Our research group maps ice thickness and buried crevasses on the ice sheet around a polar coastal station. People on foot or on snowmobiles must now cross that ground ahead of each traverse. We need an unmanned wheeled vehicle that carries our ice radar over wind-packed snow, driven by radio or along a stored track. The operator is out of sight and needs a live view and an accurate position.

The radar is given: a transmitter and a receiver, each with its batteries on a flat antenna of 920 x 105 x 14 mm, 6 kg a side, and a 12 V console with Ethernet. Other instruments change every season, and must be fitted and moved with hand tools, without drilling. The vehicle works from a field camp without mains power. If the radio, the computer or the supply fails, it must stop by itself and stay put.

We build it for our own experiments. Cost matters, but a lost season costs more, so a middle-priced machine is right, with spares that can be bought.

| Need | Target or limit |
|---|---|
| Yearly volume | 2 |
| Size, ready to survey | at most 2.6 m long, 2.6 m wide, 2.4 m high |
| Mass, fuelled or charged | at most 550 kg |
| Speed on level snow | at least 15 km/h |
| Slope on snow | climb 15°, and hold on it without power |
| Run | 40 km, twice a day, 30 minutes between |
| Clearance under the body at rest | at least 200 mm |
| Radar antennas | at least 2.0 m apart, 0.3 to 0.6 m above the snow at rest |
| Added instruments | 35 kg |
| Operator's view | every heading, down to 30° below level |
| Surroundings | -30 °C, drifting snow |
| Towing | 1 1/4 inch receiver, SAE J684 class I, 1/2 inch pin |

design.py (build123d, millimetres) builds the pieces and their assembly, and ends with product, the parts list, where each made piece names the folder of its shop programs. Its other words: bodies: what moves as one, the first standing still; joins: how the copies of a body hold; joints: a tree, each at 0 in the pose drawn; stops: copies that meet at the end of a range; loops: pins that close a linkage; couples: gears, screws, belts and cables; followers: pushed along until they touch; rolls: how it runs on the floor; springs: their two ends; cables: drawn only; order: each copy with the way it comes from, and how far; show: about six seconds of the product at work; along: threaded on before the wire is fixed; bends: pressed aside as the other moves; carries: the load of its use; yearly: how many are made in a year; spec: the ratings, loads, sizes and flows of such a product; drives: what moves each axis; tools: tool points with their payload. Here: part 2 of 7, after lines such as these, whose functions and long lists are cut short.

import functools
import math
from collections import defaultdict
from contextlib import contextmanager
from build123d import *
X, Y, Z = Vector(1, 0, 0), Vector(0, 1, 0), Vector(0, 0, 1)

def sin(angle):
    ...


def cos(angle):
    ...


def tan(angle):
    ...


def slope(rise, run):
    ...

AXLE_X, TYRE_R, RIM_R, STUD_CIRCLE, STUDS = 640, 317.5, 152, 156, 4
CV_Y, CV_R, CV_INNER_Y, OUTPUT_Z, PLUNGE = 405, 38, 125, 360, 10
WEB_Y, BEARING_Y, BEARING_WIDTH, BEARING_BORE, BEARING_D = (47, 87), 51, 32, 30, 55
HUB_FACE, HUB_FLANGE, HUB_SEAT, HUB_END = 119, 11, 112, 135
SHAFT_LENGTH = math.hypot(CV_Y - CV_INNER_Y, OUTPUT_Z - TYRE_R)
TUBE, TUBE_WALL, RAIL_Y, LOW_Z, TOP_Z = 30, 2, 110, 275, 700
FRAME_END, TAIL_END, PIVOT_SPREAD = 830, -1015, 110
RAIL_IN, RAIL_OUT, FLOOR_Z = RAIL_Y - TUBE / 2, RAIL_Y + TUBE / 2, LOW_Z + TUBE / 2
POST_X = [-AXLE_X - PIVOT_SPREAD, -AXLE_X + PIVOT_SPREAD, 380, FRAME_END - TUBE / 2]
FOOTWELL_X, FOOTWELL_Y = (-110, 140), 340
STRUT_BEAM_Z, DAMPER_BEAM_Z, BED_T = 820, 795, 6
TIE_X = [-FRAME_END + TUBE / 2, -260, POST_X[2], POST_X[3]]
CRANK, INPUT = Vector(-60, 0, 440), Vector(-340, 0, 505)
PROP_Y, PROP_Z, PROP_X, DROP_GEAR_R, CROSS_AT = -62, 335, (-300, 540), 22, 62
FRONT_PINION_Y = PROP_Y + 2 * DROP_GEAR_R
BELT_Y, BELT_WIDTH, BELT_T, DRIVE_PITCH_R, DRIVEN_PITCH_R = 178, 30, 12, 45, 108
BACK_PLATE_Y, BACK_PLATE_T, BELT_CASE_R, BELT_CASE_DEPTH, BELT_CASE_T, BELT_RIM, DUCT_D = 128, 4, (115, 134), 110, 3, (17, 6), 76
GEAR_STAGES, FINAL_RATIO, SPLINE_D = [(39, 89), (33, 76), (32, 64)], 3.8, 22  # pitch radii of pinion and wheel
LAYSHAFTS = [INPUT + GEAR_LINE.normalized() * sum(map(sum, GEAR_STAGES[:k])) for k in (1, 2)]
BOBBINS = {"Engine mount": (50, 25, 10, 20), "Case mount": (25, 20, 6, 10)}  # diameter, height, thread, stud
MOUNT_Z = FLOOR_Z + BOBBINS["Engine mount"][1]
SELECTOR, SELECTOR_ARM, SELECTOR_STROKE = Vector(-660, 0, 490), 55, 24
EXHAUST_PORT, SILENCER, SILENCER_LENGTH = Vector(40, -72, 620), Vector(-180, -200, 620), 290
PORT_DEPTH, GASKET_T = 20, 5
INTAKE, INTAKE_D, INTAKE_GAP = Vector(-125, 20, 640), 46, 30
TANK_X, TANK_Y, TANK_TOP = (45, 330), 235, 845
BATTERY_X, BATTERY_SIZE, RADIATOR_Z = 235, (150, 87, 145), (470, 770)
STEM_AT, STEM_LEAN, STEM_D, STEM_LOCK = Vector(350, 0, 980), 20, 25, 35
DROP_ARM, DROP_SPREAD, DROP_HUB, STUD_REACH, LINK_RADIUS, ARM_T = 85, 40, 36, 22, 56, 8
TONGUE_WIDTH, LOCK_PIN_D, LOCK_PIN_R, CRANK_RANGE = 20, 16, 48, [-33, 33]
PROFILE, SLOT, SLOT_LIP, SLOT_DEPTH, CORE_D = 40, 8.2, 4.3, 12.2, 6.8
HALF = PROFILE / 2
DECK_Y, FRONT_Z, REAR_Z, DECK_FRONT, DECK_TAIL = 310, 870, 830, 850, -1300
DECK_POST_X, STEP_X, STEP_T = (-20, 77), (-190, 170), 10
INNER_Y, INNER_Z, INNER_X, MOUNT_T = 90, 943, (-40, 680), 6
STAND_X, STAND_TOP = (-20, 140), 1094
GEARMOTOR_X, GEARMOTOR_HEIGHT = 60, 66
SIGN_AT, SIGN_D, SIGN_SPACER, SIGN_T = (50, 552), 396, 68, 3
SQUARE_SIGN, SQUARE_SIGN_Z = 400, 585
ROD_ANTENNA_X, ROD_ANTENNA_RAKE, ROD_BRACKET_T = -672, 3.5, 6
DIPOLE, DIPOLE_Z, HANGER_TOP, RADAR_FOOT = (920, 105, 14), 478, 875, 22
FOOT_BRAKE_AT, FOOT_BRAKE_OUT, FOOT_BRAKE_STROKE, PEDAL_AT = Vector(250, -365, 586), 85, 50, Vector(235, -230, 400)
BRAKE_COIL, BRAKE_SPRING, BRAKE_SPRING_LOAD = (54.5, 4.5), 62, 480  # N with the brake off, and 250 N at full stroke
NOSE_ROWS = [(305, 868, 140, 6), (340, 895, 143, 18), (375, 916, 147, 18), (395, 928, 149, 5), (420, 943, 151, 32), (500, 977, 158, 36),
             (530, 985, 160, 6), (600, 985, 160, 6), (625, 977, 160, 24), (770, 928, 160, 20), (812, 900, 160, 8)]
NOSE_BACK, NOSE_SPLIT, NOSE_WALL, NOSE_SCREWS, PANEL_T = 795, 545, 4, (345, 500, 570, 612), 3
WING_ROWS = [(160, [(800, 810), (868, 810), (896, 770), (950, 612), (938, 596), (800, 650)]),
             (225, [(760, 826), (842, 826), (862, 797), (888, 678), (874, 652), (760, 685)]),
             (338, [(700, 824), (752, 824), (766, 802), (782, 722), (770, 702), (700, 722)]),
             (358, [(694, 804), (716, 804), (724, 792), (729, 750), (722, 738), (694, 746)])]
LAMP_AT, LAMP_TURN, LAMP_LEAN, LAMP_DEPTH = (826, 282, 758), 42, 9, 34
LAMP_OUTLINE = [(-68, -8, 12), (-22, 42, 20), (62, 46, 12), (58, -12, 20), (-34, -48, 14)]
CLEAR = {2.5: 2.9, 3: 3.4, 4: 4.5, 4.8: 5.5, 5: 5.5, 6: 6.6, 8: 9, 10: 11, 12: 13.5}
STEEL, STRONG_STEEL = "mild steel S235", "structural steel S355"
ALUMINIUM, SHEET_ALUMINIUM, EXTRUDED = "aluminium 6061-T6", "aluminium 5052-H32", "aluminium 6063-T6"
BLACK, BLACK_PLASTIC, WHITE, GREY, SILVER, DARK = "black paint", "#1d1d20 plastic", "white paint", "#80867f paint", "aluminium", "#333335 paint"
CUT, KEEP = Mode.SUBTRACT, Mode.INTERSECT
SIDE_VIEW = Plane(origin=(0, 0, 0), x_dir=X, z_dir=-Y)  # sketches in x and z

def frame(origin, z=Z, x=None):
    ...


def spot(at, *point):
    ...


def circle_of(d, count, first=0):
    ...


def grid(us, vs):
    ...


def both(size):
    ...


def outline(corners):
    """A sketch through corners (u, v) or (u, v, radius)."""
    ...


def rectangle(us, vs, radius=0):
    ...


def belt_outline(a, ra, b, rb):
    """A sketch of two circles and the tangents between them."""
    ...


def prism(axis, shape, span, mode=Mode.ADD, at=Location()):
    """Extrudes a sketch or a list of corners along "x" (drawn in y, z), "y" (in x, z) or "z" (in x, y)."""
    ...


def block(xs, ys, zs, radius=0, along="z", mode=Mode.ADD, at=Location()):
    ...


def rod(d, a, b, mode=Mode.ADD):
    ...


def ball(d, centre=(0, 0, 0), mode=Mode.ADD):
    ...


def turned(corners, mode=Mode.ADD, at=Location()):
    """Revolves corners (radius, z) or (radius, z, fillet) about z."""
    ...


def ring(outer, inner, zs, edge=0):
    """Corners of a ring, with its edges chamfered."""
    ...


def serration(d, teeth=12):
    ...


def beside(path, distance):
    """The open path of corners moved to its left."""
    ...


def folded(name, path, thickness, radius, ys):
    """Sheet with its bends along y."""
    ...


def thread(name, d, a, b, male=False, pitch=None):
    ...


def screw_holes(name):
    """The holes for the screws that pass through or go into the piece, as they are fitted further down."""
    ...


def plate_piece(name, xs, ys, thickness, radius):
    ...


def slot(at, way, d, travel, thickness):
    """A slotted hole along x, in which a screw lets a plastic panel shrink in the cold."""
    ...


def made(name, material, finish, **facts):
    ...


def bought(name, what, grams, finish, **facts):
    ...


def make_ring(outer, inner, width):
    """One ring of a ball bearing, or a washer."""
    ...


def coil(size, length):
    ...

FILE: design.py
# ---------------------------------------------------------------- driveline

HALF_SHAFT = "quad half-shaft with two booted CV joints, the inner one plunging 20 mm"


def bell(plunge):
    """The outer race of a CV joint round the origin, open toward -z."""
    ball(2 * CV_R)
    rod(38 + 2 * plunge, (0, 0, 20), (0, 0, BEARING_Y - 6 * bool(plunge)))
    turned([(0, -28.1 - plunge), (28.1, -28.1 - plunge, 28), (28.1, 28.1 + plunge, 28), (0, 28.1 + plunge)], CUT)
    turned([(0, 0), (0, -60), (60 * tan(68), -60)], CUT)


@bought("Outer CV joint", HALF_SHAFT, 1100, "blackened steel")
def make_outer_cv_joint():
    with BuildPart() as part:
        bell(0)
        prism("z", serration(SPLINE_D), (BEARING_Y, HUB_SEAT - 2))
        rod(16, (0, 0, HUB_SEAT - 2), (0, 0, HUB_END + 2))
        thread("Outer CV joint", 16, (0, 0, HUB_SEAT - 2), (0, 0, HUB_END + 2), male=True)
    return part.part


OUTPUT_HALF, STUB_RING = CV_INNER_Y - BEARING_Y + 6, BEARING_Y + 29


@bought("Inner CV joint", HALF_SHAFT, 1000, "blackened steel")
def make_inner_cv_joint():
    with BuildPart() as part:
        bell(PLUNGE)
        prism("z", serration(SPLINE_D), (BEARING_Y - 6, BEARING_Y + 34))
        turned(ring(SPLINE_D + 2, 18.2, (STUB_RING, BEARING_Y + 34)), CUT)
        turned(ring(SPLINE_D + 2, 15.8, (STUB_RING, STUB_RING + 1.7)), CUT)  # deep enough for the ring to shut as it passes the teeth
    return part.part


@bought("Stub ring", "spring wire circlip for half-shafts, 17 x 1.6", 1, "blackened steel", material="spring steel")
def make_stub_ring():
    """It springs out behind the output's teeth."""
    with BuildPart() as part:
        with Locations((0, 0, STUB_RING + 0.8)):
            Torus(9.3, 0.8)
        block((5, 15), both(2.5), (STUB_RING - 1, STUB_RING + 3), mode=CUT)
    return part.part


@bought("CV cage", HALF_SHAFT, 150, "steel")
def make_cv_cage():
    with BuildPart() as part:
        ball(56)
        ball(42.1, mode=CUT)
        block(both(30), both(30), both(7), mode=KEEP)
    return part.part


@bought("Half-shaft", HALF_SHAFT, 1100, BLACK)
def make_half_shaft():
    with BuildPart() as part:
        rod(20, (0, 0, 0), (0, 0, SHAFT_LENGTH))
        for z in (0, SHAFT_LENGTH):
            ball(42, (0, 0, z))
    return part.part


@bought("CV boot", HALF_SHAFT, 70, "black rubber", material="rubber")
def make_cv_boot():
    folds_out = [(40.2, 2), (39, 14), (40, 24), (31, 33), (35, 42), (24, 51), (28, 60), (17, 68), (20, 76), (12, 82), (12, 92)]
    with BuildPart() as part:
        turned(folds_out + [(r - 2, z) for r, z in folds_out[::-1]])
    return part.part


ENGINE = "petrol motor, 567 cm3 single, 32 kW, injected and liquid-cooled, with starter and 12 V 560 W alternator"
GEARBOX = "quad gearbox with rear axle drive, high, low, neutral, reverse and park, position switch and speed pickup"
FRONT_DRIVE = "front axle gearbox, a 1:1 drop gear and a 3.8:1 bevel, with 12 V on-demand clutch"
CYLINDER_FRAME = Pos(CRANK) * Rot(0, 25, 0)


@bought("Engine", ENGINE, 48000, DARK)
def make_engine():
    x, z = CRANK.X, CRANK.Z
    with BuildPart() as part:
        prism("y", [(x - 118, MOUNT_Z, 10), (x + 118, MOUNT_Z, 10), (x + 140, z + 20, 60), (x + 60, z + 120, 40), (x - 120, z + 100, 60)], (-42, 110))
        turned([(0, 0), (84, 0), (80, 70, 14), (34, 78), (32, 86), (0, 86)], at=frame((x, -42, z), -Y))  # alternator cover
        rod(170, (x, 110, z), (x, BACK_PLATE_Y, z))
        block(both(62), (-52, 88), (90, 175), 24, at=CYLINDER_FRAME)  # cylinder
        block(both(72), (-62, 92), (175, 215), 16, at=CYLINDER_FRAME)  # head
        block(both(52), (-48, 78), (215, 236), 18, at=CYLINDER_FRAME)
        rod(62, (x + 128, -60, z + 10), (x + 128, 70, z + 10))  # starter
        block(both(40), (0, 30), both(26), 14, "y", at=Pos(EXHAUST_PORT))
        rod(INTAKE_D, (x + 20, INTAKE.Y, INTAKE.Z), INTAKE)  # throttle body
        rod(35.2, EXHAUST_PORT, EXHAUST_PORT + Y * PORT_DEPTH, CUT)
        rod(30.1, (x, -30, z), (x, BACK_PLATE_Y, z), CUT)
        screw_holes("Engine")
    return part.part


@bought("Crankshaft", ENGINE, 1100, "steel")
def make_crankshaft():
    with BuildPart() as part:
        rod(30, (0, 0, -29.9), (0, 0, BACK_PLATE_Y + 7))
        prism("z", serration(SPLINE_D), (BACK_PLATE_Y + 7, BELT_Y + 45))
        screw_holes("Crankshaft")
    return part.part


def sheaves(pitch, outer):
    """Two cones round the belt's place on z = 0."""
    inner, half = pitch - BELT_T / 2, BELT_WIDTH / 2
    edge = half + (outer - pitch) * tan(13)
    root = half - BELT_T / 2 * tan(13)
    turned([(0, -43), (30, -43), (outer, -edge - 5), (outer, -edge), (inner, -root), (inner, root), (outer, edge), (outer, edge + 5), (30, 34), (0, 34)])


@bought("Drive pulley", "centrifugal variable pulley of a belt transmission, 190 mm", 5200, SILVER)
def make_drive_pulley():
    with BuildPart() as part:
        sheaves(DRIVE_PITCH_R, 95)
        turned([(0, 25), (74, 25), (74, 46, 8), (30, 52), (0, 52)])
        prism("z", serration(SPLINE_D + 0.1), (-43, 46), CUT)
        screw_holes("Drive pulley")
    return part.part


@bought("Driven pulley", "torque-sensing variable pulley of a belt transmission, 236 mm", 4600, SILVER)
def make_driven_pulley():
    with BuildPart() as part:
        sheaves(DRIVEN_PITCH_R, 118)
        turned([(0, 20), (52, 20), (52, 52, 6), (0, 52)])
        prism("z", serration(SPLINE_D + 0.1), (-43, 46), CUT)
        screw_holes("Driven pulley")
    return part.part


def round_pulleys(a, b):
    return belt_outline((CRANK.X, CRANK.Z), a, (INPUT.X, INPUT.Z), b)


@bought("Drive belt", "variable-speed V-belt 30 x 12", 450, "black rubber", material="rubber")
def make_drive_belt():
    half = BELT_WIDTH / 2 - BELT_T / 2 * tan(13)
    with BuildPart() as part:
        prism("y", round_pulleys(DRIVE_PITCH_R + BELT_T / 2, DRIVEN_PITCH_R + BELT_T / 2), (BELT_Y - half, BELT_Y + half))
        prism("y", round_pulleys(DRIVE_PITCH_R - BELT_T / 2, DRIVEN_PITCH_R - BELT_T / 2), (BELT_Y - half, BELT_Y + half), CUT)
    return part.part


# The belt case, about the crankshaft, with the gearbox's input on its -x axis. It ties engine and gearbox into one unit on their mounts.
BELT_CASE = Pos(CRANK) * Rot(0, slope(INPUT.Z - CRANK.Z, CRANK.X - INPUT.X), 0)
BELT_SPAN, BELT_SPLIT, DUCT_X, DUCT_STUB = round((CRANK - INPUT).length, 1), -200, (-70, -285), 30
BELT_WALL = [(-BELT_SPAN - BELT_CASE_R[1], 0), (-BELT_SPAN - BELT_CASE_R[1], 55), (-BELT_SPAN - 55, BELT_CASE_R[1]), (48, BELT_CASE_R[0]), (BELT_CASE_R[0], 48), (BELT_CASE_R[0], 0)]
BELT_WALL_Y = BACK_PLATE_Y + BACK_PLATE_T + BELT_CASE_DEPTH / 2
BELT_LID_Y = BELT_WALL_Y + BELT_CASE_DEPTH / 2 + BELT_RIM[1]


def belt_case_outline(more):
    corners = BELT_WALL[1:-1] + [(x, -z) for x, z in BELT_WALL[-2:0:-1]]
    return [(*corner, 2 * BELT_CASE_T + more) for corner in shrunk(corners, -more)]


def on_belt_wall(x, out=0):
    """A place on the long run of the roof, with z outward."""
    a, b = (Vector(u, 0, v) for u, v in BELT_WALL[2:4])
    return frame(a + (b - a) * ((x - a.X) / (b.X - a.X)), (b - a).cross(Y)) * Pos(0, 0, out)


@made("Belt back plate", SHEET_ALUMINIUM, DARK)
def make_belt_back_plate():
    with BuildPart() as plate:
        prism("y", belt_case_outline(2 * BELT_CASE_T), (0, BACK_PLATE_T))
        for x in (0, -BELT_SPAN):
            rod(44, (x, 0, 0), (x, BACK_PLATE_T, 0), CUT)
        screw_holes("Belt back plate")
    return plate.part


def belt_wall(name, openings):
    with BuildPart() as part:
        folded(name, BELT_WALL, BELT_CASE_T, 2 * BELT_CASE_T, both(BELT_CASE_DEPTH / 2))
        for x, d in openings:
            rod(d, on_belt_wall(x, -1).position, on_belt_wall(x, BELT_CASE_T + 1).position, CUT)
    return part.part


@made("Belt case roof", SHEET_ALUMINIUM, DARK)
def make_belt_case_roof():
    return belt_wall("Belt case roof", [(x, DUCT_D - 6) for x in DUCT_X])


@made("Belt case floor", SHEET_ALUMINIUM, DARK)
def make_belt_case_floor():
    return belt_wall("Belt case floor", [(30, 8)])  # drain


@made("Belt case rim", SHEET_ALUMINIUM, DARK)
def make_belt_case_rim():
    with BuildPart() as plate:
        prism("y", belt_case_outline(BELT_RIM[0]), (-BELT_RIM[1], 0))
        prism("y", belt_case_outline(0), (-BELT_RIM[1], 0), CUT)
        screw_holes("Belt case rim")
    return plate.part


def belt_lid(name, k):
    """Flat, and in two halves, so that each slides out between the case and the deck's posts."""
    with BuildPart() as plate:
        prism("y", belt_case_outline(BELT_RIM[0]), (0, BELT_CASE_T))
        split(bisect_by=Plane.YZ.offset(BELT_SPLIT + 0.3 * k), keep=Keep.TOP if k > 0 else Keep.BOTTOM)
        screw_holes(name)
    return plate.part


@made("Front belt lid", SHEET_ALUMINIUM, DARK)
def make_front_belt_lid():
    return belt_lid("Front belt lid", 1)


@made("Rear belt lid", SHEET_ALUMINIUM, DARK)
def make_rear_belt_lid():
    return belt_lid("Rear belt lid", -1)


@made("Belt lid strip", SHEET_ALUMINIUM, DARK)
def make_belt_lid_strip():
    with BuildPart() as plate:
        block((BELT_SPLIT - 14, BELT_SPLIT + 14), (BELT_CASE_T, 2 * BELT_CASE_T), both(140), 4, "y")
    return plate.part


BLOWER_LENGTH, CUFF = 110, 20


def hose_clamp(r):
    """The band and its screw's housing, round a cuff of radius r."""
    turned(ring(2 * r + 1.6, 2 * r - 1, (2 - CUFF, 11 - CUFF)))
    rod(9, (r + 3, -11, 6.5 - CUFF), (r + 3, 11, 6.5 - CUFF))


@bought("Belt blower", "in-line blower for 76 mm duct, 12 V 3 A, 220 m3/h, with cuff and hose clamp", 420, BLACK_PLASTIC)
def make_belt_blower():
    r = DUCT_D / 2
    with BuildPart() as part:
        turned([(r, -CUFF), (r + 4, -CUFF), (r + 4, BLOWER_LENGTH - CUFF), (r, BLOWER_LENGTH - CUFF), (r, BLOWER_LENGTH), (r - 3, BLOWER_LENGTH), (r - 3, 0), (r, 0)])
        turned([(0, 12), (17, 12, 6), (17, 80, 12), (0, 80)])
        block(both(r - 1), both(1.5), (24, 56))
        hose_clamp(r + 4)
    return part.part


@bought("Snorkel", "snorkel head for 76 mm duct, with snow screen and hose clamp", 160, BLACK_PLASTIC)
def make_snorkel():
    r = DUCT_D / 2
    with BuildPart() as part:
        turned([(r, -CUFF), (r + 3, -CUFF), (r + 3, 44), (r + 9, 44), (r + 9, 22), (r + 11, 22), (r + 11, 52, 6), (0, 56), (0, 52), (r - 3, 48), (r - 3, 0), (r, 0)])
        for angle in range(0, 180, 30):
            block(both(r + 4), both(7), (6, 40), mode=CUT, at=Rot(0, 0, angle))
        hose_clamp(r + 3)
    return part.part


def axle_case(x):
    """Bosses and bore for the output at x, with the room for its crown wheel and the pinion."""
    rod(140, (x, -52, OUTPUT_Z), (x, 52, OUTPUT_Z))
    rod(96, (x, -OUTPUT_HALF + 1, OUTPUT_Z), (x, OUTPUT_HALF - 1, OUTPUT_Z))
    rod(132, (x, -48, OUTPUT_Z), (x, 48, OUTPUT_Z), CUT)
    rod(40.1, (x, -OUTPUT_HALF, OUTPUT_Z), (x, OUTPUT_HALF, OUTPUT_Z), CUT)


PINION_LENGTH = {"rear": PROP_X[0] + AXLE_X - 25, "front": AXLE_X - PROP_X[1] - 25}


@bought("Gearbox", GEARBOX, 21000, DARK)
def make_gearbox():
    side = [(-758, MOUNT_Z, 8), (-330, MOUNT_Z, 10), (-300, 420, 40), (-258, 500, 50), (-290, 600, 50), (-440, 600, 60), (-620, SELECTOR.Z - 10, 30), (-735, SELECTOR.Z - 10, 55)]
    with BuildPart() as part:
        prism("y", side, both(68))
        for centre in (Vector(-AXLE_X, 0, OUTPUT_Z), INPUT):
            prism("y", [(centre.X + u, centre.Z + v) for pair in zip(circle_of(136, 8, -3), circle_of(136, 8, 3), circle_of(20, 8, 22.5)) for u, v in pair], both(75))  # ribs
        rod(130, INPUT, INPUT + Y * BACK_PLATE_Y)
        rod(58, (14 - AXLE_X, PROP_Y, PROP_Z), (PROP_X[0] - 2, PROP_Y, PROP_Z))
        rod(2 * CV_R + 6, (-AXLE_X, 1 - OUTPUT_HALF, OUTPUT_Z), (-AXLE_X, -CV_INNER_Y, OUTPUT_Z), CUT)
        rod(34, SELECTOR - Z * 14, SELECTOR)
        axle_case(-AXLE_X)
        for centre, d in ((INPUT, 84), (LAYSHAFTS[0], 184), (LAYSHAFTS[1], 158)):
            rod(d, centre - Y * 30, centre + Y * 46, CUT)
            rod(30.1, centre - Y * 42.1, centre + Y * (BACK_PLATE_Y if centre is INPUT else 58.1), CUT)
        rod(32.1, (PROP_X[0] - PINION_LENGTH["rear"] - 0.1, PROP_Y, PROP_Z), (PROP_X[0], PROP_Y, PROP_Z), CUT)
        rod(14.1, SELECTOR - Z * 30.1, SELECTOR, CUT)
        screw_holes("Gearbox")
    return part.part


GEAR_PLANES = [(-28, -8), (-4, 16), (20, 44)]


def gear(stage, wheel):
    rod(2 * GEAR_STAGES[stage][wheel] - 0.4, (0, 0, GEAR_PLANES[stage][0]), (0, 0, GEAR_PLANES[stage][1]))


@bought("Gearbox input", GEARBOX, 1600, "steel")
def make_gearbox_input():
    with BuildPart() as part:
        rod(30, (0, 0, -42), (0, 0, BACK_PLATE_Y + 7))
        gear(0, 0)
        prism("z", serration(SPLINE_D), (BACK_PLATE_Y + 7, BELT_Y + 45))
        screw_holes("Gearbox input")
    return part.part


def layshaft(stage):
    with BuildPart() as part:
        rod(30, (0, 0, -42), (0, 0, 58))
        gear(stage, 1)
        gear(stage + 1, 0)
    return part.part


@bought("First layshaft", GEARBOX, 3800, "steel")
def make_first_layshaft():
    return layshaft(0)


@bought("Second layshaft", GEARBOX, 3800, "steel")
def make_second_layshaft():
    return layshaft(1)


def axle_output(pinion_y, geared):
    with BuildPart() as part:
        rod(40, (0, 0, -OUTPUT_HALF), (0, 0, OUTPUT_HALF))
        rod(124, (0, 0, pinion_y + 16.3), (0, 0, pinion_y + 28))  # crown wheel, on the left of its pinion
        if geared:
            gear(2, 1)
        prism("z", serration(SPLINE_D + 0.1), both(OUTPUT_HALF), CUT)
        rod(SPLINE_D + 1, *((0, 0, z) for z in both(CV_INNER_Y - STUB_RING + 0.1)), CUT)
    return part.part


@bought("Rear output", GEARBOX, 4000, "steel")
def make_rear_output():
    return axle_output(PROP_Y, True)


@bought("Gearbox pinion", GEARBOX, 2000, "steel")
def make_gearbox_pinion():
    with BuildPart() as part:
        rod(32, (0, 0, -PINION_LENGTH["rear"]), (0, 0, 0))
        prism("z", serration(SPLINE_D), (0, 30))
    return part.part


@bought("Selector lever", GEARBOX, 110, "zinc steel")
def make_selector_lever():
    with BuildPart() as part:
        rod(14, (0, 0, -30), (0, 0, 2))
        prism("z", belt_outline((0, 0), 14, (0, SELECTOR_ARM + 10), 10), (2, 8))
        prism("z", belt_outline((0, SELECTOR_ARM - 2), 3.1, (0, SELECTOR_ARM + 9), 3.1), (2, 8), CUT)
    return part.part


DROP_GEAR_FACE = (8, 24)  # the drop gear turns the front pinion against the propeller shaft, so that both axles run the same way


@bought("Front drive", FRONT_DRIVE, 6000, DARK)
def make_front_drive():
    x = PROP_X[1]
    with BuildPart() as part:
        prism("y", [(AXLE_X - 72, FLOOR_Z, 8), (AXLE_X + 72, FLOOR_Z, 8), (AXLE_X + 80, OUTPUT_Z + 76, 66), (AXLE_X - 80, OUTPUT_Z + 76, 66)], both(58))
        prism("x", belt_outline((PROP_Y, PROP_Z), DROP_GEAR_R + 6, (FRONT_PINION_Y, PROP_Z), DROP_GEAR_R + 6), (x + 2, x + 36))
        axle_case(AXLE_X)
        for y, d, (start, end) in ((PROP_Y, 30.1, (0, 30.1)), (FRONT_PINION_Y, 32.1, (3.9, PINION_LENGTH["front"] + 0.1))):
            rod(d, (x + start, y, PROP_Z), (x + end, y, PROP_Z), CUT)
            rod(2 * DROP_GEAR_R + 2, (x + DROP_GEAR_FACE[0] - 0.5, y, PROP_Z), (x + DROP_GEAR_FACE[1] + 0.5, y, PROP_Z), CUT)
        screw_holes("Front drive")
    return part.part


@bought("Front output", FRONT_DRIVE, 2100, "steel")
def make_front_output():
    return axle_output(FRONT_PINION_Y, False)


@bought("Front input", FRONT_DRIVE, 330, "steel")
def make_front_input():
    with BuildPart() as part:
        prism("z", serration(SPLINE_D), (-30, 0))
        rod(30, (0, 0, 0), (0, 0, 30))
        turned(ring(2 * DROP_GEAR_R - 0.4, 0, DROP_GEAR_FACE))
    return part.part


@bought("Front pinion", FRONT_DRIVE, 520, "steel")
def make_front_pinion():
    with BuildPart() as part:
        rod(32, (0, 0, 4), (0, 0, PINION_LENGTH["front"]))
        turned(ring(2 * DROP_GEAR_R - 0.4, 0, DROP_GEAR_FACE))
    return part.part


PROPELLER_SHAFT = "propeller shaft, 840 mm, with two universal joints and a sliding spline"

def yoke(at):
    """A fork round the cross at the origin of its place; its back faces -z."""
    prism("x", rectangle(both(13), (-40, 13), 12), both(27), at=at)
    block(both(17), both(14), (-18, 14), mode=CUT, at=at)
    rod(14, spot(at, -27, 0, 0), spot(at, 27, 0, 0), CUT)


@bought("Propeller yoke", PROPELLER_SHAFT, 420, BLACK)
def make_propeller_yoke():
    with BuildPart() as part:
        rod(40, (0, 0, 0), (0, 0, CROSS_AT - 22))
        yoke(Pos(0, 0, CROSS_AT))
        prism("z", serration(SPLINE_D + 0.1), (0, 32), CUT)
    return part.part


@bought("Propeller cross", PROPELLER_SHAFT, 120, "steel")
def make_propeller_cross():
    with BuildPart() as part:
        ball(24)
        for way in (X, Y):
            rod(14, way * -27, way * 27)
    return part.part


@bought("Propeller shaft", PROPELLER_SHAFT, 2300, BLACK)
def make_propeller_shaft():
    """It lies in line, and turns as one with its yokes; the joints take up the engine mounts' give"""
    length = PROP_X[1] - PROP_X[0] - 2 * CROSS_AT
    with BuildPart() as part:
        turned([(0, 30), (13, 30), (13, length - 130), (18, length - 125), (18, length - 30), (0, length - 30)])
        yoke(frame((0, 0, 0), -Z, Y))
        yoke(frame((0, 0, length), Z, Y))
    return part.part


def bobbin(name, part):
    """A rubber mount: a nut below and a stud above, each on its own plate, with only rubber between them."""
    d, height, screw, stud = BOBBINS[name]
    with BuildPart() as nut:
        turned([(0, 0), (d / 2, 0), (d / 2, 2), (0.8 * screw, 2), (0.8 * screw, 0.6 * height), (0, 0.6 * height)])
        if part == "nut":
            screw_holes(f"{name} nut")
    with BuildPart() as other:
        if part == "stud":
            turned([(0, height - 2), (d / 2, height - 2), (d / 2, height), (screw / 2, height), (screw / 2, height + stud), (0, height + stud)])
            thread(f"{name} stud", screw, (0, 0, height), (0, 0, height + stud), True)
        else:
            turned(ring(d, 0, (2, height - 2)))
            add(nut.part, mode=CUT)
    return nut.part if part == "nut" else other.part


ENGINE_BOBBIN, CASE_BOBBIN = "bobbin rubber mount 50 x 25, M10 male and female, 55 Shore", "bobbin rubber mount 25 x 20, M6 male and female, 45 Shore"


@bought("Engine mount", ENGINE_BOBBIN, 45, "black rubber", material="rubber")
def make_engine_mount():
    return bobbin("Engine mount", "rubber")


@bought("Engine mount nut", ENGINE_BOBBIN, 42, "zinc steel", material="steel")
def make_engine_mount_nut():
    return bobbin("Engine mount", "nut")


@bought("Engine mount stud", ENGINE_BOBBIN, 42, "zinc steel", material="steel")
def make_engine_mount_stud():
    return bobbin("Engine mount", "stud")


@bought("Case mount", CASE_BOBBIN, 8, "black rubber", material="rubber")
def make_case_mount():
    return bobbin("Case mount", "rubber")


@bought("Case mount nut", CASE_BOBBIN, 11, "zinc steel", material="steel")
def make_case_mount_nut():
    return bobbin("Case mount", "nut")


@bought("Case mount stud", CASE_BOBBIN, 10, "zinc steel", material="steel")
def make_case_mount_stud():
    return bobbin("Case mount", "stud")


# ---------------------------------------------------------------- steering

FLANGE_BOLTS, FLANGE_BEARING = both(49.5), "two-bolt flange ball bearing FYTB 25 TF, sealed, locked by two set screws"


@made("Stem bearing plate", STEEL, BLACK)
def make_stem_bearing_plate():
    with BuildPart() as plate:
        prism("z", [(-166, -RAIL_IN), (-116, -RAIL_IN), (44, -70, 20), (44, 70, 20), (-116, RAIL_IN), (-166, RAIL_IN)], (-BED_T, 0))
        rod(32, (0, 0, -BED_T), (0, 0, 0), CUT)
        screw_holes("Stem bearing plate")
    return plate.part


@made("Stem bush plate", STEEL, BLACK)
def make_stem_bush_plate():
    with BuildPart() as plate:
        block(both(30), both(RAIL_OUT + 6), (-BED_T, 0), 10)
        rod(32, (0, 0, -BED_T), (0, 0, 0), CUT)
        screw_holes("Stem bush plate")
    return plate.part


@made("Selector plate", STEEL, BLACK)
def make_selector_plate():
    with BuildPart() as plate:
        block((-BED_T, 0), both(RAIL_Y + 5), (-30, 36), 6, "x")
        rod(18, (-BED_T, SELECTOR_ARM, 0), (0, SELECTOR_ARM, 0), CUT)
        screw_holes("Selector plate")
    return plate.part


@bought("Stem bearing", FLANGE_BEARING, 480, BLACK)
def make_stem_bearing():
    with BuildPart() as part:
        prism("z", [(0, -80, 14), (42, 0, 30), (0, 80, 14), (-42, 0, 30)], (0, 13))
        turned(ring(62, 34.1, (0, 27), 2))
        rod(34.1, (0, 0, 0), (0, 0, 27), CUT)
        screw_holes("Stem bearing")
    return part.part


@bought("Stem bearing ring", FLANGE_BEARING, 120, "steel")
def make_stem_bearing_ring():
    with BuildPart() as part:
        turned(ring(34, STEM_D + 0.01, (1.7, 35.8)))
        screw_holes("Stem bearing ring")
    return part.part


@made("Stem bush", "acetal (POM)", BLACK_PLASTIC)
def make_stem_bush():
    with BuildPart() as part:
        turned(ring(88, STEM_D + 0.2, (0, 20), 0.5))  # in one piece
        screw_holes("Stem bush")
    return part.part


@made("Stem arm", STEEL, BLACK)
def make_stem_arm():
    with BuildPart() as plate:
        prism("z", belt_outline((0, 0), 26, (0, -LINK_RADIUS), 16), (0, ARM_T))
        rod(STEM_D + 0.2, (0, 0, 0), (0, 0, ARM_T), CUT)
        screw_holes("Stem arm")
    return plate.part


@made("Stem head", STEEL, BLACK)
def make_stem_head():
    with BuildPart() as plate:
        block(both(32), both(34), (0, 10), 18)  # the drag link passes its corner at full lock
        screw_holes("Stem head")
    return plate.part


@made("Drop arm", STEEL, BLACK)
def make_drop_arm():
    with BuildPart() as plate:
        prism("z", [(26, -22, 18), (26, 22, 18), (-DROP_ARM - 17, DROP_SPREAD + 22, 16), (-DROP_ARM - 17, -DROP_SPREAD - 22, 16)], (-ARM_T, 0))
        screw_holes("Drop arm")
    return plate.part


@made("Drop arm hub", STEEL, BLACK)
def make_drop_arm_hub():
    with BuildPart() as hub:
        turned(ring(38, STEM_D + 0.1, (0, DROP_HUB), 0.5))
        screw_holes("Drop arm hub")
    return hub.part


@made("Lock tongue", STEEL, BLACK)
def make_lock_tongue():
    with BuildPart() as plate:
        block((0, LOCK_PIN_R + 8), both(TONGUE_WIDTH / 2), (0, ARM_T), 4)
        rod(46, (0, 0, 0), (0, 0, ARM_T))
        rod(STEM_D + 0.4, (0, 0, 0), (0, 0, ARM_T), CUT)
    return plate.part


# ---------------------------------------------------------------- engine's fittings

BATTERY_STRAP_FOOT, CRADLE_T, POST_HEIGHT, FUSE_HEIGHT = BATTERY_SIZE[0] / 2 + 20, 5, 10, 22


@made("Battery bed", STEEL, BLACK)
def make_battery_bed():
    with BuildPart() as plate:
        block((BATTERY_X - BATTERY_STRAP_FOOT - 14, BATTERY_X + BATTERY_STRAP_FOOT + 14), both(RAIL_IN), (FLOOR_Z - BED_T, FLOOR_Z))
        block((BATTERY_X - 55, BATTERY_X + 55), both(70), (FLOOR_Z - BED_T, FLOOR_Z), 12, mode=CUT)
        screw_holes("Battery bed")
    return plate.part


def battery(size):
    length, width, height = size
    with BuildPart() as part:
        block(both(length / 2), both(width / 2), (0, height), 5)
        for k in (1, -1):
            rod(14, terminal(size, k), terminal(size, k) + Z * POST_HEIGHT)
    return part.part


@bought("Starter battery", "sealed lead-acid battery 12 V 14 Ah", 4700, BLACK_PLASTIC)
def make_starter_battery():
    return battery(BATTERY_SIZE)


def terminal(size, k):
    """The foot of the plus (k = 1) or minus post."""
    return Vector(k * (size[0] / 2 - 16), size[1] / 2 - 12, size[2])


def terminal_fuse():
    with BuildPart() as part:
        block(both(12), both(12), (0, FUSE_HEIGHT), 3)
        rod(14, (0, 0, 0), (0, 0, POST_HEIGHT), CUT)
    return part.part


@bought("Starter battery fuse", "battery terminal clamp with 150 A and 50 A cube fuses and insulating cap", 45, "#a02018 plastic")
def make_starter_battery_fuse():
    return terminal_fuse()


@bought("Strap pad", "self-adhesive foam strip 120 x 28 x 5", 3, "black foam", material="foam")
def make_strap_pad():
    with BuildPart() as part:
        block(both(60), both(14), (0, 5))
    return part.part


def strap(name, size):
    half, height = size[0] / 2 + 3, size[2] + 3.5  # it squeezes the pad by 30%
    with BuildPart() as part:
        folded(name, [(-half - 28, CRADLE_T), (-half, CRADLE_T), (-half, height), (half, height), (half, CRADLE_T), (half + 28, CRADLE_T)], 2, 2, both(14))
        screw_holes(name)
    return part.part


def cradle(name, size):
    """A frame round the battery's foot."""
    with BuildPart() as plate:
        block(both(size[0] / 2 + 32), both(size[1] / 2 + 10), (0, CRADLE_T), 8)
        block(both(size[0] / 2 + 0.3), both(size[1] / 2 + 0.3), (0, CRADLE_T), 3, mode=CUT)
        screw_holes(name)
    return plate.part


@made("Starter battery cradle", SHEET_ALUMINIUM, SILVER)
def make_starter_battery_cradle():
    return cradle("Starter battery cradle", BATTERY_SIZE)


@made("Starter battery strap", STEEL, BLACK)
def make_starter_battery_strap():
    return strap("Starter battery strap", BATTERY_SIZE)


@bought("Fuel tank", "quad fuel tank 17 L with cap and 12 V injection pump, filled", 14500, BLACK_PLASTIC)
def make_fuel_tank():
    foot = TOP_Z + TUBE / 2
    with BuildPart() as tank:
        block(TANK_X, both(TANK_Y), (foot, TANK_TOP), 50)
        fillet(tank.edges().group_by(Axis.Z)[-1], 24)
        for y in both(RAIL_Y):
            block((TANK_X[0] - 28, TANK_X[1] + 28), (y - 14, y + 14), (foot, foot + 5), 6)
        turned([(0, 0), (26, 0), (26, 22), (36, 22), (36, 44, 6), (0, 44)], at=Pos(TANK_X[1] - 90, 70 - TANK_Y, TANK_TOP - 1))
        screw_holes("Fuel tank")
    return tank.part


@bought("Air box", "quad air box with filter", 1800, BLACK_PLASTIC)
def make_air_box():
    top, outlet = TOP_Z + TUBE / 2, INTAKE - X * (INTAKE_GAP + CUFF)
    with BuildPart() as part:
        block((-425, outlet.X), both(RAIL_IN - 5), (610, top + 25), 25)
        block((-432, outlet.X - 5), both(RAIL_OUT), (top, top + 6), 20)
        turned(ring(INTAKE_D, INTAKE_D - 5, (0, CUFF - 2)), at=frame(outlet, X))
        screw_holes("Air box")
    return part.part


@bought("Intake boot", "silicone hump hose for 46 mm spigots, 70 long, with a hose clamp at each end", 110, "black rubber", material="silicone")
def make_intake_boot():
    """It lets the engine rock on its rubber mounts, while the air box stays on the frame."""
    r, middle = INTAKE_D / 2, INTAKE_GAP / 2
    inside = [(r, -CUFF), (r, 4), (r + 6, middle - 3), (r + 6, middle)]
    with BuildPart() as part:
        turned(inside + [(radius + 4, z) for radius, z in inside[::-1]])
        hose_clamp(r + 4)
        mirror(about=Plane.XY.offset(middle))
    return part.part


EXHAUST_D, EXHAUST_WALL, EXHAUST_BEND = 35, 2, 70
BELLOWS_LENGTH, BELLOWS_SOCKET, BELLOWS_SPIGOT, SILENCER_SCREWS = 96, 15, 30, (80, 140)
EXHAUST_PATH = [EXHAUST_PORT + Y * (PORT_DEPTH - GASKET_T), Vector(EXHAUST_PORT.X, SILENCER.Y, SILENCER.Z), SILENCER + X * BELLOWS_LENGTH]


def bent_tube(path, d, wall, radius):
    with BuildPart() as tube:
        with BuildLine() as line:
            FilletPolyline(*path, radius=radius)
        with BuildSketch(Plane(origin=path[0], z_dir=path[1] - path[0])):
            Circle(d / 2)
            Circle(d / 2 - wall, mode=CUT)
        sweep(path=line.wire())
    return tube.part


@made("Exhaust pipe", "stainless steel 304", "dark steel")
def make_exhaust_pipe():
    return bent_tube(EXHAUST_PATH, EXHAUST_D, EXHAUST_WALL, EXHAUST_BEND)


@made("Exhaust flange", "stainless steel 304", "dark steel")
def make_exhaust_flange():
    with BuildPart() as plate:
        block(both(42), both(26), (0, 6), 14)
        rod(EXHAUST_D + 0.2, (0, 0, 0), (0, 0, 6), CUT)
        screw_holes("Exhaust flange")
    return plate.part


@bought("Exhaust gasket", "exhaust port crush gasket 35 x 29 x 6, graphite in stainless mesh", 5, "dark steel", material="stainless steel 304")
def make_exhaust_gasket():
    return make_ring(EXHAUST_D, 29, GASKET_T)  # the flange's screws draw the pipe's end 1 mm into it


@bought("Exhaust bellows", "stainless exhaust bellows for 35 mm pipe, 90 mm of folds, 6 mm of offset each way, with weld socket and spigot", 220, "stainless steel", material="stainless steel 304")
def make_exhaust_bellows():
    """It lets the engine rock on its rubber mounts, while the silencer stays on the frame."""
    r, end = EXHAUST_D / 2, BELLOWS_LENGTH
    waves = [(r + 2 + 5 * (k % 2), 3 + 5 * k) for k in range(19)]
    with BuildPart() as part:
        turned([(r + 0.1, -BELLOWS_SOCKET), (r + 2, -BELLOWS_SOCKET), *waves, (r + 2, end), (r, end), (r, end + BELLOWS_SPIGOT), (r - 2, end + BELLOWS_SPIGOT), (r - 2, end - 2), (r + 0.1, end - 2)])
    return part.part


@made("Heat shield", "stainless steel 304", "stainless steel")
def make_heat_shield():
    """Between the exhaust pipe and the tank, with 38 mm of air on each side; x runs outward from the upper rail."""
    with BuildPart() as part:
        folded("Heat shield", [(0, 12), (0, -24), (115, -24), (135, -44)], 1.5, 2, both(110))
        screw_holes("Heat shield")
    return part.part


@bought("Silencer", "quad silencer with spark arrester and inlet clamp", 4200, BLACK)
def make_silencer():
    with BuildPart() as part:
        turned([(20, 0), (20, 40), (58, 52, 8), (58, SILENCER_LENGTH, 14), (0, SILENCER_LENGTH), (0, SILENCER_LENGTH - 16), (14, SILENCER_LENGTH - 16), (14, 42),
                (EXHAUST_D / 2, 42), (EXHAUST_D / 2, 0)], at=frame(SILENCER, -X))
        tail = SILENCER - X * (SILENCER_LENGTH - 40)  # the tail pipe blows down, clear of the damper and the brake hose
        rod(30, tail - Z * 30, tail - Z * 90)
        rod(26, tail, tail - Z * 90, CUT)
        prism("x", [(SILENCER.Y + 30, SILENCER.Z + 40), (-RAIL_OUT - 4, TOP_Z - 22), (-RAIL_OUT - 4, TOP_Z + 12), (-RAIL_OUT, TOP_Z + 12), (-RAIL_OUT, TOP_Z - 24), (SILENCER.Y + 34, SILENCER.Z + 36)], (SILENCER.X - SILENCER_SCREWS[1] - 20, SILENCER.X - SILENCER_SCREWS[0] + 20))
        screw_holes("Silencer")
    return part.part


@bought("Radiator", "quad radiator with 12 V fan, filled", 4200, BLACK)
def make_radiator():
    with BuildPart() as part:
        block((FRAME_END + 3, FRAME_END + 34), both(RAIL_IN + 2), RADIATOR_Z, 4, "y")
        block((FRAME_END, FRAME_END + 3), both(RAIL_OUT - 4), (RADIATOR_Z[0] + 10, TOP_Z - 20))
        turned([(0, -1), (88, -1), (88, 34, 10), (40, 40), (38, 62, 6), (0, 62)], at=frame((FRAME_END, 0, RADIATOR_Z[0] + 108), -X))
        screw_holes("Radiator")
    return part.part


SELECTOR_ACTUATOR = "linear servo actuator 24 V 1.5 A, 300 N, 30 mm/s, 48 mm stroke, with potentiometer and limit switches"
SELECTOR_REACH = SELECTOR.X - POST_X[0] + TUBE / 2 + BED_T


@bought("Selector actuator", SELECTOR_ACTUATOR, 900, SILVER)
def make_selector_actuator():
    with BuildPart() as part:
        block(both(24), both(22), (-130, 0), 8)
        block(both(24), (-22, 66), (-175, -130), 16)
        rod(40, (0, 44, -130), (0, 44, -45))
        rod(16.1, (0, 0, -30 - 2 * SELECTOR_STROKE - 0.1), (0, 0, 0), CUT)
        screw_holes("Selector actuator")
    return part.part


@bought("Selector rod", SELECTOR_ACTUATOR, 200, "chrome")
def make_selector_rod():
    with BuildPart() as part:
        rod(16, (0, 0, -30 - SELECTOR_STROKE), (0, 0, SELECTOR_REACH + 10))
        for side in (1, -1):
            block((6 * side, 9 * side), both(9), (SELECTOR_REACH - 10, SELECTOR_REACH + 10), mode=CUT)
        screw_holes("Selector rod")
    return part.part




SKID_SCREWS, PANEL_SCREWS, TOWER_SCREW = 60, (540, 650), 760


@made("Skid plate", "polyethylene (UHMW-PE)", BLACK_PLASTIC)
def make_skid_plate():
    with BuildPart() as plate:
        block(both(FRAME_END + 12), both(RAIL_OUT - 4), (-5, 0), 20)
        for x, y in grid(TIE_X[:1] + TIE_X[2:], both(SKID_SCREWS)):  # 50 degrees of cooling shorten it by 9.4 mm a metre against the frame
            slot((x, y, -5), Z, CLEAR[4.8], 12, 5)
        for x in (-AXLE_X, CRANK.X, AXLE_X):
            rod(40, (x, 0, -5), (x, 0, 0), CUT)  # oil drains
        screw_holes("Skid plate")
    return plate.part


@made("Rear panel", SHEET_ALUMINIUM, BLACK)
def make_rear_panel():
    beam = (-AXLE_X - 32, -AXLE_X + 32)
    with BuildPart() as plate:
        prism("y", [(-980, 805, 10), (-980, 640, 30), (-800, 500, 30), (-505, 500, 15), (-505, 690, 20), (-345, 720, 15), (-440, 805, 30), (beam[1], 805, 4), (beam[1], 730, 4), (beam[0], 730, 4), (beam[0], 805, 4)], (0, PANEL_T))
        screw_holes("Rear panel")
    return plate.part


@made("Splash panel", SHEET_ALUMINIUM, BLACK)
def make_splash_panel():
    with BuildPart() as plate:
        prism("y", [(362, 515, 12), (570, 515, 40), (660, 470, 60), (FRAME_END, 470, 6), (FRAME_END, 800, 6), (470, 800, 30), (362, 690, 30)], (0, PANEL_T))
        screw_holes("Splash panel")
    return plate.part


def nose_form(inset):
    """The middle of the nose, or the room inset within it: two ribs, with grille, band and winch pocket between them."""
    sections = []
    for k, (z, front, half, sunk) in enumerate(NOSE_ROWS):
        f, w = front - 1.4 * inset, half - inset
        side = [(NOSE_BACK - inset, w), (f - 36, w, 16), (f, w - 22, 12), (f, half - 52 + inset, 4), (f - sunk, half - 66 + inset, 4)]
        sections.append(Pos(0, 0, z + inset * ((k == 0) - (k == len(NOSE_ROWS) - 1))) * outline(side + [(x, -y, *r) for x, y, *r in side[::-1]]))
    with BuildPart() as form:
        loft(sections, ruled=True)
    return form.part


@functools.cache
def nose_shell():
    with BuildPart() as shell:
        add(nose_form(0))
        add(nose_form(NOSE_WALL), mode=CUT)
        for z in NOSE_SCREWS:
            for s in (1, -1):
                rod(22, (POST_X[3], s * nose_seat(z), z), (POST_X[3], s * (nose_half(z) + 1), z))
                rod(12, (POST_X[3], s * (nose_seat(z) + 6), z), (POST_X[3], s * 170, z), CUT)
    return shell.part


def nose_seat(z):
    return RAIL_OUT + PANEL_T * (z > RADIATOR_Z[0])


def nose_half(z):
    return next(half for height, _, half, _ in NOSE_ROWS if height >= z)


@made("Grille", "PA12", BLACK_PLASTIC)
def make_grille():
    with BuildPart() as part:
        add(nose_shell())
        split(bisect_by=Plane.XY.offset(NOSE_SPLIT + 0.3), keep=Keep.TOP)
        with BuildSketch(Plane.YZ.offset(880)):
            for row in range(13):  # a honeycomb
                with Locations((0, 637 + 10.5 * row)):
                    with GridLocations(34, 1, 5 - row % 2, 1):
                        Polygon((-15, -1.5), (0, -4.5), (15, -1.5), (15, 1.5), (0, 4.5), (-15, 1.5), align=None)
        extrude(amount=100, mode=CUT)
        block((NOSE_BACK - 1, FRAME_END + 3), both(RAIL_OUT + PANEL_T + 1), (790, 820), mode=CUT)
        for y in (-72, -26, 26, 72):  # for a winch's fairlead
            rod(9, (960, y, 572), (990, y, 572), CUT)
        screw_holes("Grille")
    return part.part


@made("Bumper", "PA12", BLACK_PLASTIC)
def make_bumper():
    with BuildPart() as part:
        add(nose_shell())
        split(bisect_by=Plane.XY.offset(NOSE_SPLIT - 0.3), keep=Keep.BOTTOM)
        block((NOSE_BACK - 1, FRAME_END + 3), both(RAIL_OUT + 1), (300, 316), mode=CUT)
        block((860, 920), both(55), (348, 368), 8, "x", CUT)  # tow slot
        block((895, 960), both(62), (432, 488), 14, "x", CUT)  # winch opening
        screw_holes("Bumper")
    return part.part


def shrunk(corners, distance):
    """The closed outline, which runs clockwise, drawn in by a distance."""
    return beside([corners[-1], *corners, corners[0]], -distance)[0][1:-1]


def wing_form(s, inset):
    sections = []
    for k, (y, corners) in enumerate(WING_ROWS):
        points = shrunk(corners, inset)
        if inset:
            for end, before in ((0, 1), (-1, -2)):  # open behind
                points[end] = tuple(Vector(points[end]) + (Vector(points[end]) - Vector(points[before])).normalized() * 3 * inset)[:2]
        y -= inset * (k == len(WING_ROWS) - 1)
        sections.append(Pos(0, s * y, 0) * Location(SIDE_VIEW) * outline([(*p, (8 - inset) * (0 < i < 5)) for i, p in enumerate(points)]))
    with BuildPart() as form:
        loft(sections, ruled=True)
    return form.part


def lamp_place(s):
    x, y, z = LAMP_AT
    return frame((x, s * y, z), (cos(LAMP_TURN) * cos(LAMP_LEAN), s * sin(LAMP_TURN) * cos(LAMP_LEAN), sin(LAMP_LEAN)), (-s * sin(LAMP_TURN), cos(LAMP_TURN), 0))


def lamp_outline(s, more=0):
    return [(s * u, v, c[2] + more) for (u, v), c in zip(shrunk(LAMP_OUTLINE, -more), LAMP_OUTLINE)]


def wing(name, s):
    with BuildPart() as room:
        add(wing_form(s, 4.5))
        block((600, 1000), both(WING_ROWS[0][0] + 15), (500, 900), mode=CUT)
        prism("z", lamp_outline(s, 3.5), (-LAMP_DEPTH - 4, 30), CUT, lamp_place(s))
    with BuildPart() as part:
        add(wing_form(s, 0))
        add(room.part, mode=CUT)
        prism("z", lamp_outline(s, 0.5), (-LAMP_DEPTH, 40), CUT, lamp_place(s))
        screw_holes(name)
    return part.part


@made("Left wing", "PA12", BLACK_PLASTIC)
def make_left_wing():
    return wing("Left wing", 1)


@made("Right wing", "PA12", BLACK_PLASTIC)
def make_right_wing():
    return wing("Right wing", -1)


def lamp(name, s):
    with BuildPart() as part:
        prism("z", lamp_outline(s), (-LAMP_DEPTH, 6))
        fillet(part.edges().group_by(Axis.Z)[-1], 7)
        screw_holes(name)
    return part.part


@bought("Left headlamp", "quad headlamp, left, 12 V 50 W", 320, "#b9c6cf plastic")
def make_left_headlamp():
    return lamp("Left headlamp", 1)


@bought("Right headlamp", "quad headlamp, right, 12 V 50 W", 320, "#b9c6cf plastic")
def make_right_headlamp():
    return lamp("Right headlamp", -1)


@bought("Reflector", "self-adhesive amber reflector 80 x 28", 14, "#d9741e plastic", material="acrylic")
def make_reflector():
    with BuildPart() as part:
        block(both(40), both(14), (0, 6), 8)
    return part.part


# ---------------------------------------------------------------- deck fittings

FRONT_TOP, REAR_TOP, INNER_TOP = FRONT_Z + HALF, REAR_Z + HALF, INNER_Z + HALF
LINK_T, LINK_HOLES = 4, (-HALF, 44)


@made("Step", ALUMINIUM, SILVER)
def make_step():
    return plate_piece("Step", STEP_X, both(42), STEP_T, 8)


@made("Brace link", SHEET_ALUMINIUM, SILVER)
def make_brace_link():
    with BuildPart() as plate:
        prism("z", belt_outline((LINK_HOLES[0], 0), 13, (LINK_HOLES[1], 0), 13), (0, LINK_T))
        screw_holes("Brace link")
    return plate.part


@made("Apron", SHEET_ALUMINIUM, SILVER)
def make_apron():
    return plate_piece("Apron", both(DECK_Y + HALF), (-42, HALF), LINK_T, 4)


@made("Square side plate", SHEET_ALUMINIUM, "#8792c2 paint")
def make_square_side_plate():
    return plate_piece("Square side plate", both(SQUARE_SIGN / 2), both(SQUARE_SIGN / 2), SIGN_T, 20)


@made("Round side plate", SHEET_ALUMINIUM, "#8792c2 paint")
def make_round_side_plate():
    with BuildPart() as plate:
        with BuildSketch():
            Circle(SIGN_D / 2)
        extrude(amount=SIGN_T)
        screw_holes("Round side plate")
    return plate.part


@bought("Corner bracket", "cast corner bracket 40 x 40 for 8 mm slot", 38, SILVER)
def make_corner_bracket():
    with BuildPart() as part:
        prism("y", [(0, 0), (38, 0), (38, 6), (6, 38), (0, 38)], both(16))
        block((6, 40), both(12), (6, 40), mode=CUT)
        screw_holes("Corner bracket")
    return part.part


CLAMPING_WASHER_T = 4


@bought("Clamping washer", "hardened washer DIN 6340 M8, 8.4 x 23 x 4", 11, "zinc steel", material="steel")
def make_clamping_washer():
    return make_ring(23, 8.4, CLAMPING_WASHER_T)


@bought("End cap", "push-in end cap for 40 x 40 profile", 6, BLACK_PLASTIC, material="PA6")
def make_end_cap():
    with BuildPart() as part:
        block(both(HALF), both(HALF), (0, 4), 2)
        rod(CORE_D + 0.06, (0, 0, -10), (0, 0, 0))
    return part.part


@made("Slot washer", ALUMINIUM, SILVER)
def make_slot_washer():
    with BuildPart() as plate:
        rod(24, (0, 0, 0), (0, 0, MOUNT_T))
        screw_holes("Slot washer")
    return plate.part


@made("Gearmotor plate", ALUMINIUM, SILVER)
def make_gearmotor_plate():
    return plate_piece("Gearmotor plate", (STAND_X[0] + HALF + 1, STAND_X[1] - HALF - 1), both(INNER_Y + HALF), MOUNT_T, 4)


@made("Stand plate", ALUMINIUM, SILVER)
def make_stand_plate():
    with BuildPart() as plate:
        block((STAND_X[0] - HALF, STAND_X[1] + HALF), both(INNER_Y + HALF), (0, MOUNT_T), 6)
        screw_holes("Stand plate")
    return plate.part


STEERING_MOTOR = "DC motor 24 V 200 W 1500 rpm with worm gear 100:1 and absolute encoder on its output"
GEARMOTOR_LUGS = [circle_of(126, 4, 45)[k] for k in (0, 2, 3)]


@bought("Steering gearmotor", STEERING_MOTOR, 4300, DARK)
def make_steering_gearmotor():
    with BuildPart() as part:
        turned([(0, 0), (54, 0), (54, 44, 8), (24, 50), (24, GEARMOTOR_HEIGHT - 1), (0, GEARMOTOR_HEIGHT - 1)])
        rod(40, (20, 36, 32), (-60, 36, 32))
        rod(62, (-60, 36, 32), (-175, 36, 32))
        for u, v in GEARMOTOR_LUGS:
            prism("z", belt_outline((0, 0), 14, (u, v), 9), (0, 8))
        rod(30.1, (0, 0, 9.9), (0, 0, GEARMOTOR_HEIGHT), CUT)
        screw_holes("Steering gearmotor")
    return part.part


@bought("Steering gearmotor output", STEERING_MOTOR, 280, "steel")
def make_steering_gearmotor_output():
    with BuildPart() as part:
        rod(30, (0, 0, 10), (0, 0, GEARMOTOR_HEIGHT))
        block(both(9), both(9), (GEARMOTOR_HEIGHT, GEARMOTOR_HEIGHT + ARM_T - 0.5), 2)
        screw_holes("Steering gearmotor output")
    return part.part


@made("Steering crank", STEEL, BLACK)
def make_steering_crank():
    with BuildPart() as plate:
        prism("z", belt_outline((0, 0), 24, (0, -LINK_RADIUS), 16), (0, ARM_T))
        block(both(9.1), both(9.1), (0, ARM_T), 1.5, mode=CUT)
        screw_holes("Steering crank")
    return plate.part


@bought("Crank washer", "washer DIN 440 M8", 14, "zinc steel")
def make_crank_washer():
    return make_ring(28, 9, 3)


FOOT_BRAKE_UNIT = "electric cylinder 24 V 6 A, 600 N, 120 mm/s, 50 mm stroke, with back-drivable ball screw, potentiometer and limit switches"
SPRING_PILOT, BRAKE_ROD_END = BRAKE_COIL[0] / 2 - BRAKE_COIL[1] - 0.25, 8 - BRAKE_SPRING
FOOT_BRAKE_FOOT = -FOOT_BRAKE_AT.Y - DECK_Y + HALF


@bought("Foot brake cylinder", FOOT_BRAKE_UNIT, 3300, SILVER)
def make_foot_brake_cylinder():
    with BuildPart() as part:
        block(both(42), both(29), (0, 70), 6)
        block(both(36), both(27), (70, 125), 10)
        block(both(30), (0, FOOT_BRAKE_FOOT), (10, 110), 5, "y")
        turned([(0, 125), (24, 125), (24, 170), (28, 172), (28, 385), (30, 385), (30, 420, 6), (9, 420), (9, 436), (0, 436)])
        rod(2 * SPRING_PILOT, (0, 0, -6), (0, 0, 0))
        rod(20.1, (0, 0, -6), (0, 0, 110.1), CUT)
        screw_holes("Foot brake cylinder")
    return part.part


@bought("Foot brake rod", FOOT_BRAKE_UNIT, 400, "chrome")
def make_foot_brake_rod():
    with BuildPart() as part:
        turned([(0, BRAKE_ROD_END - 14), (6, BRAKE_ROD_END - 14), (6, BRAKE_ROD_END), (10, BRAKE_ROD_END), (10, 110), (0, 110)])
        thread("Foot brake rod", 12, (0, 0, BRAKE_ROD_END), (0, 0, BRAKE_ROD_END - 14), True)
    return part.part


@made("Brake spring", "spring steel", BLACK)
def make_brake_spring():
    return coil(BRAKE_COIL, BRAKE_SPRING)


@made("Brake spring cup", "stainless steel 303", "stainless steel")
def make_brake_spring_cup():
    seat = -BRAKE_SPRING
    with BuildPart() as part:
        turned([(0, -FOOT_BRAKE_OUT), (10, -FOOT_BRAKE_OUT, 9), (10, seat - 5), (28, seat - 5), (28, seat), (SPRING_PILOT, seat), (SPRING_PILOT, BRAKE_ROD_END - 1), (SPRING_PILOT - 1, BRAKE_ROD_END), (0, BRAKE_ROD_END)])
        screw_holes("Brake spring cup")
    return part.part


@bought("Shuttle valve", "brake shuttle valve with two inlets and two outlets, M10 x 1", 110, "zinc steel")
def make_shuttle_valve():
    return plate_piece("Shuttle valve", both(25), both(13), 20, 3)


@bought("Brake tee", "brake hose tee with one inlet and two outlets, M10 x 1", 70, "zinc steel")
def make_brake_tee():
    return plate_piece("Brake tee", both(22), both(11), 20, 3)


@made("Foot brake plate", ALUMINIUM, SILVER)
def make_foot_brake_plate():
    return plate_piece("Foot brake plate", (-92, 74), (-15, 145), MOUNT_T, 6)


PEDAL_UNIT = "tandem foot brake master cylinder, 19 mm, with pedal, return spring and pressure sensor"
FOOT_BRAKE = frame(FOOT_BRAKE_AT, X + Z, X - Z)


@bought("Pedal master cylinder", PEDAL_UNIT, 1100, DARK)
def make_pedal_master_cylinder():
    x, y, z = PEDAL_AT
    with BuildPart() as part:
        block((FOOTWELL_X[1] - 15, FOOTWELL_X[1] + 15), (y - 20, y + 80), (FLOOR_Z, FLOOR_Z + 8), 4)
        prism("y", [(FOOTWELL_X[1] - 15, FLOOR_Z + 4), (FOOTWELL_X[1] + 30, FLOOR_Z + 4), (x + 30, z - 10, 18), (x - 8, z + 30, 18)], (y + 10, y + 40))
        rod(36, (x - 130, y + 25, z - 25), (x - 30, y + 25, z - 25))
        rod(30, (x - 105, y + 25, z - 25), (x - 105, y + 25, z + 25))
        rod(16.1, (x, y + 10, z), (x, y + 40, z), CUT)
        screw_holes("Pedal master cylinder")
    return part.part


@bought("Brake pedal", PEDAL_UNIT, 700, BLACK)
def make_brake_pedal():
    x, y, z = PEDAL_AT
    face = -FOOT_BRAKE_OUT - 0.2
    under = spot(FOOT_BRAKE, 0, 0, face - 12)
    with BuildPart() as part:
        rod(16, (x, y - 4, z), (x, y + 40, z))
        prism("y", belt_outline((x, z), 18, (under.X, under.Z), 11), (y - 4, y + 9.8))
        rod(16, (under.X, y, under.Z), (under.X, FOOT_BRAKE_AT.Y - 15, under.Z))
        block((-22, 26), both(22), (face - 7, face), 5, at=FOOT_BRAKE)
    return part.part


# ---------------------------------------------------------------- antennas and radar


def stud_below(name):
    rod(8, (0, 0, -16), (0, 0, 0))
    thread(name, 8, (0, 0, 0), (0, 0, -16), True)


@bought("Dome antenna", "satellite antenna with dome, on a stem with M8 stud", 450, "white plastic")
def make_dome_antenna():
    with BuildPart() as part:
        turned([(0, 0), (18, 0), (18, 8), (13, 12), (13, 50), (26, 68), (54, 72, 3), (58, 98, 10), (46, 134, 26), (0, 134)])
        stud_below("Dome antenna")
    return part.part


@bought("Survey antenna", "GNSS survey antenna with 5/8-11 to M8 adapter", 520, "#c4b79c plastic")
def make_survey_antenna():
    with BuildPart() as part:
        turned([(0, 0), (19, 0), (24, 16), (84, 24, 3), (88, 36, 4), (50, 50, 120), (0, 53)])
        stud_below("Survey antenna")
    return part.part


@bought("Antenna clamp", "antenna clamp for 25 to 30 mm rods", 60, "dark steel")
def make_antenna_clamp():
    with BuildPart() as part:
        prism("y", [(-19, 0), (19, 0), (19, 34), (14, 34), (14, 5), (-14, 5), (-14, 34), (-19, 34)], both(11))
        screw_holes("Antenna clamp")
    return part.part


@bought("Mast antenna", "glass-fibre rod antenna 2.4 GHz, 50 ohm, with M8 stud", 260, "#3d3d58 paint")
def make_mast_antenna():
    with BuildPart() as part:
        turned([(0, 0), (14, 0), (14, 24), (11, 28), (11, 432, 4), (0, 432)])
        stud_below("Mast antenna")
    return part.part


@bought("Stop receiver", "radio stop receiver 12 V with whip antenna and relay contact", 420, BLACK_PLASTIC)
def make_stop_receiver():
    with BuildPart() as part:
        block(both(24), both(58), (0, 36), 6)
        block(both(14), (-80, 58), (0, 4), 4)
        block(both(14), (-58, 80), (0, 4), 4)
        turned([(0, 0), (7, 0), (7, 40), (5, 46), (4, 150), (0, 152)], at=frame((16, 56, 24), (0.2, 1, 0)))
        screw_holes("Stop receiver")
    return part.part


@bought("Fixed camera", "network camera 12 V 5 W with 180 degree lens and heated window, IP67, for -40 degrees", 250, BLACK_PLASTIC)
def make_fixed_camera():
    with BuildPart() as part:
        block(both(24), both(20), (0, 26), 5)
        block(both(41), both(10), (0, 4), 4)
        turned([(0, 20), (18, 20), (18, 30), (12, 36), (0, 38)])
        screw_holes("Fixed camera")
    return part.part


@bought("Surge arrester", "static discharge arrester box for an antenna mast", 90, SILVER)
def make_surge_arrester():
    with BuildPart() as part:
        block(both(25), both(17), (0, 28), 4)
        block(both(41), both(10), (0, 3), 4)
        screw_holes("Surge arrester")
    return part.part


@bought("Rear antenna", "glass-fibre rod antenna 430 MHz, 50 ohm, 1.15 m, with mounting sleeve", 900, "#2c2428 paint")
def make_rear_antenna():
    with BuildPart() as part:
        turned([(0, 0), (17, 0), (17, 150), (14.5, 156), (14, 1140), (15.5, 1140), (15.5, 1160, 4), (0, 1160)])
        block((-20, 0), both(10), (10, 130))
        screw_holes("Rear antenna")
    return part.part


@made("Antenna bracket", STRONG_STEEL, BLACK)
def make_antenna_bracket():
    with BuildPart() as part:
        folded("Antenna bracket", [(-90, 0), (0, 0), (170 * sin(ROD_ANTENNA_RAKE), 170 * cos(ROD_ANTENNA_RAKE))], ROD_BRACKET_T, 10, both(HALF))
        screw_holes("Antenna bracket")
    return part.part


RADAR = "ice radar transmitter or receiver, 100 MHz, with two latched 12 V batteries"
RADAR_BASE, RADAR_HEIGHT, RADAR_LATCH = 50, 262, 190


@bought("Radar dipole", "unshielded radar dipole 100 MHz, 920 x 105", 1500, "#3a3a30 plastic")
def make_radar_dipole():
    with BuildPart() as part:
        block(both(DIPOLE[0] / 2), both(DIPOLE[1] / 2), (0, DIPOLE[2]), 10)
        screw_holes("Radar dipole")
    return part.part
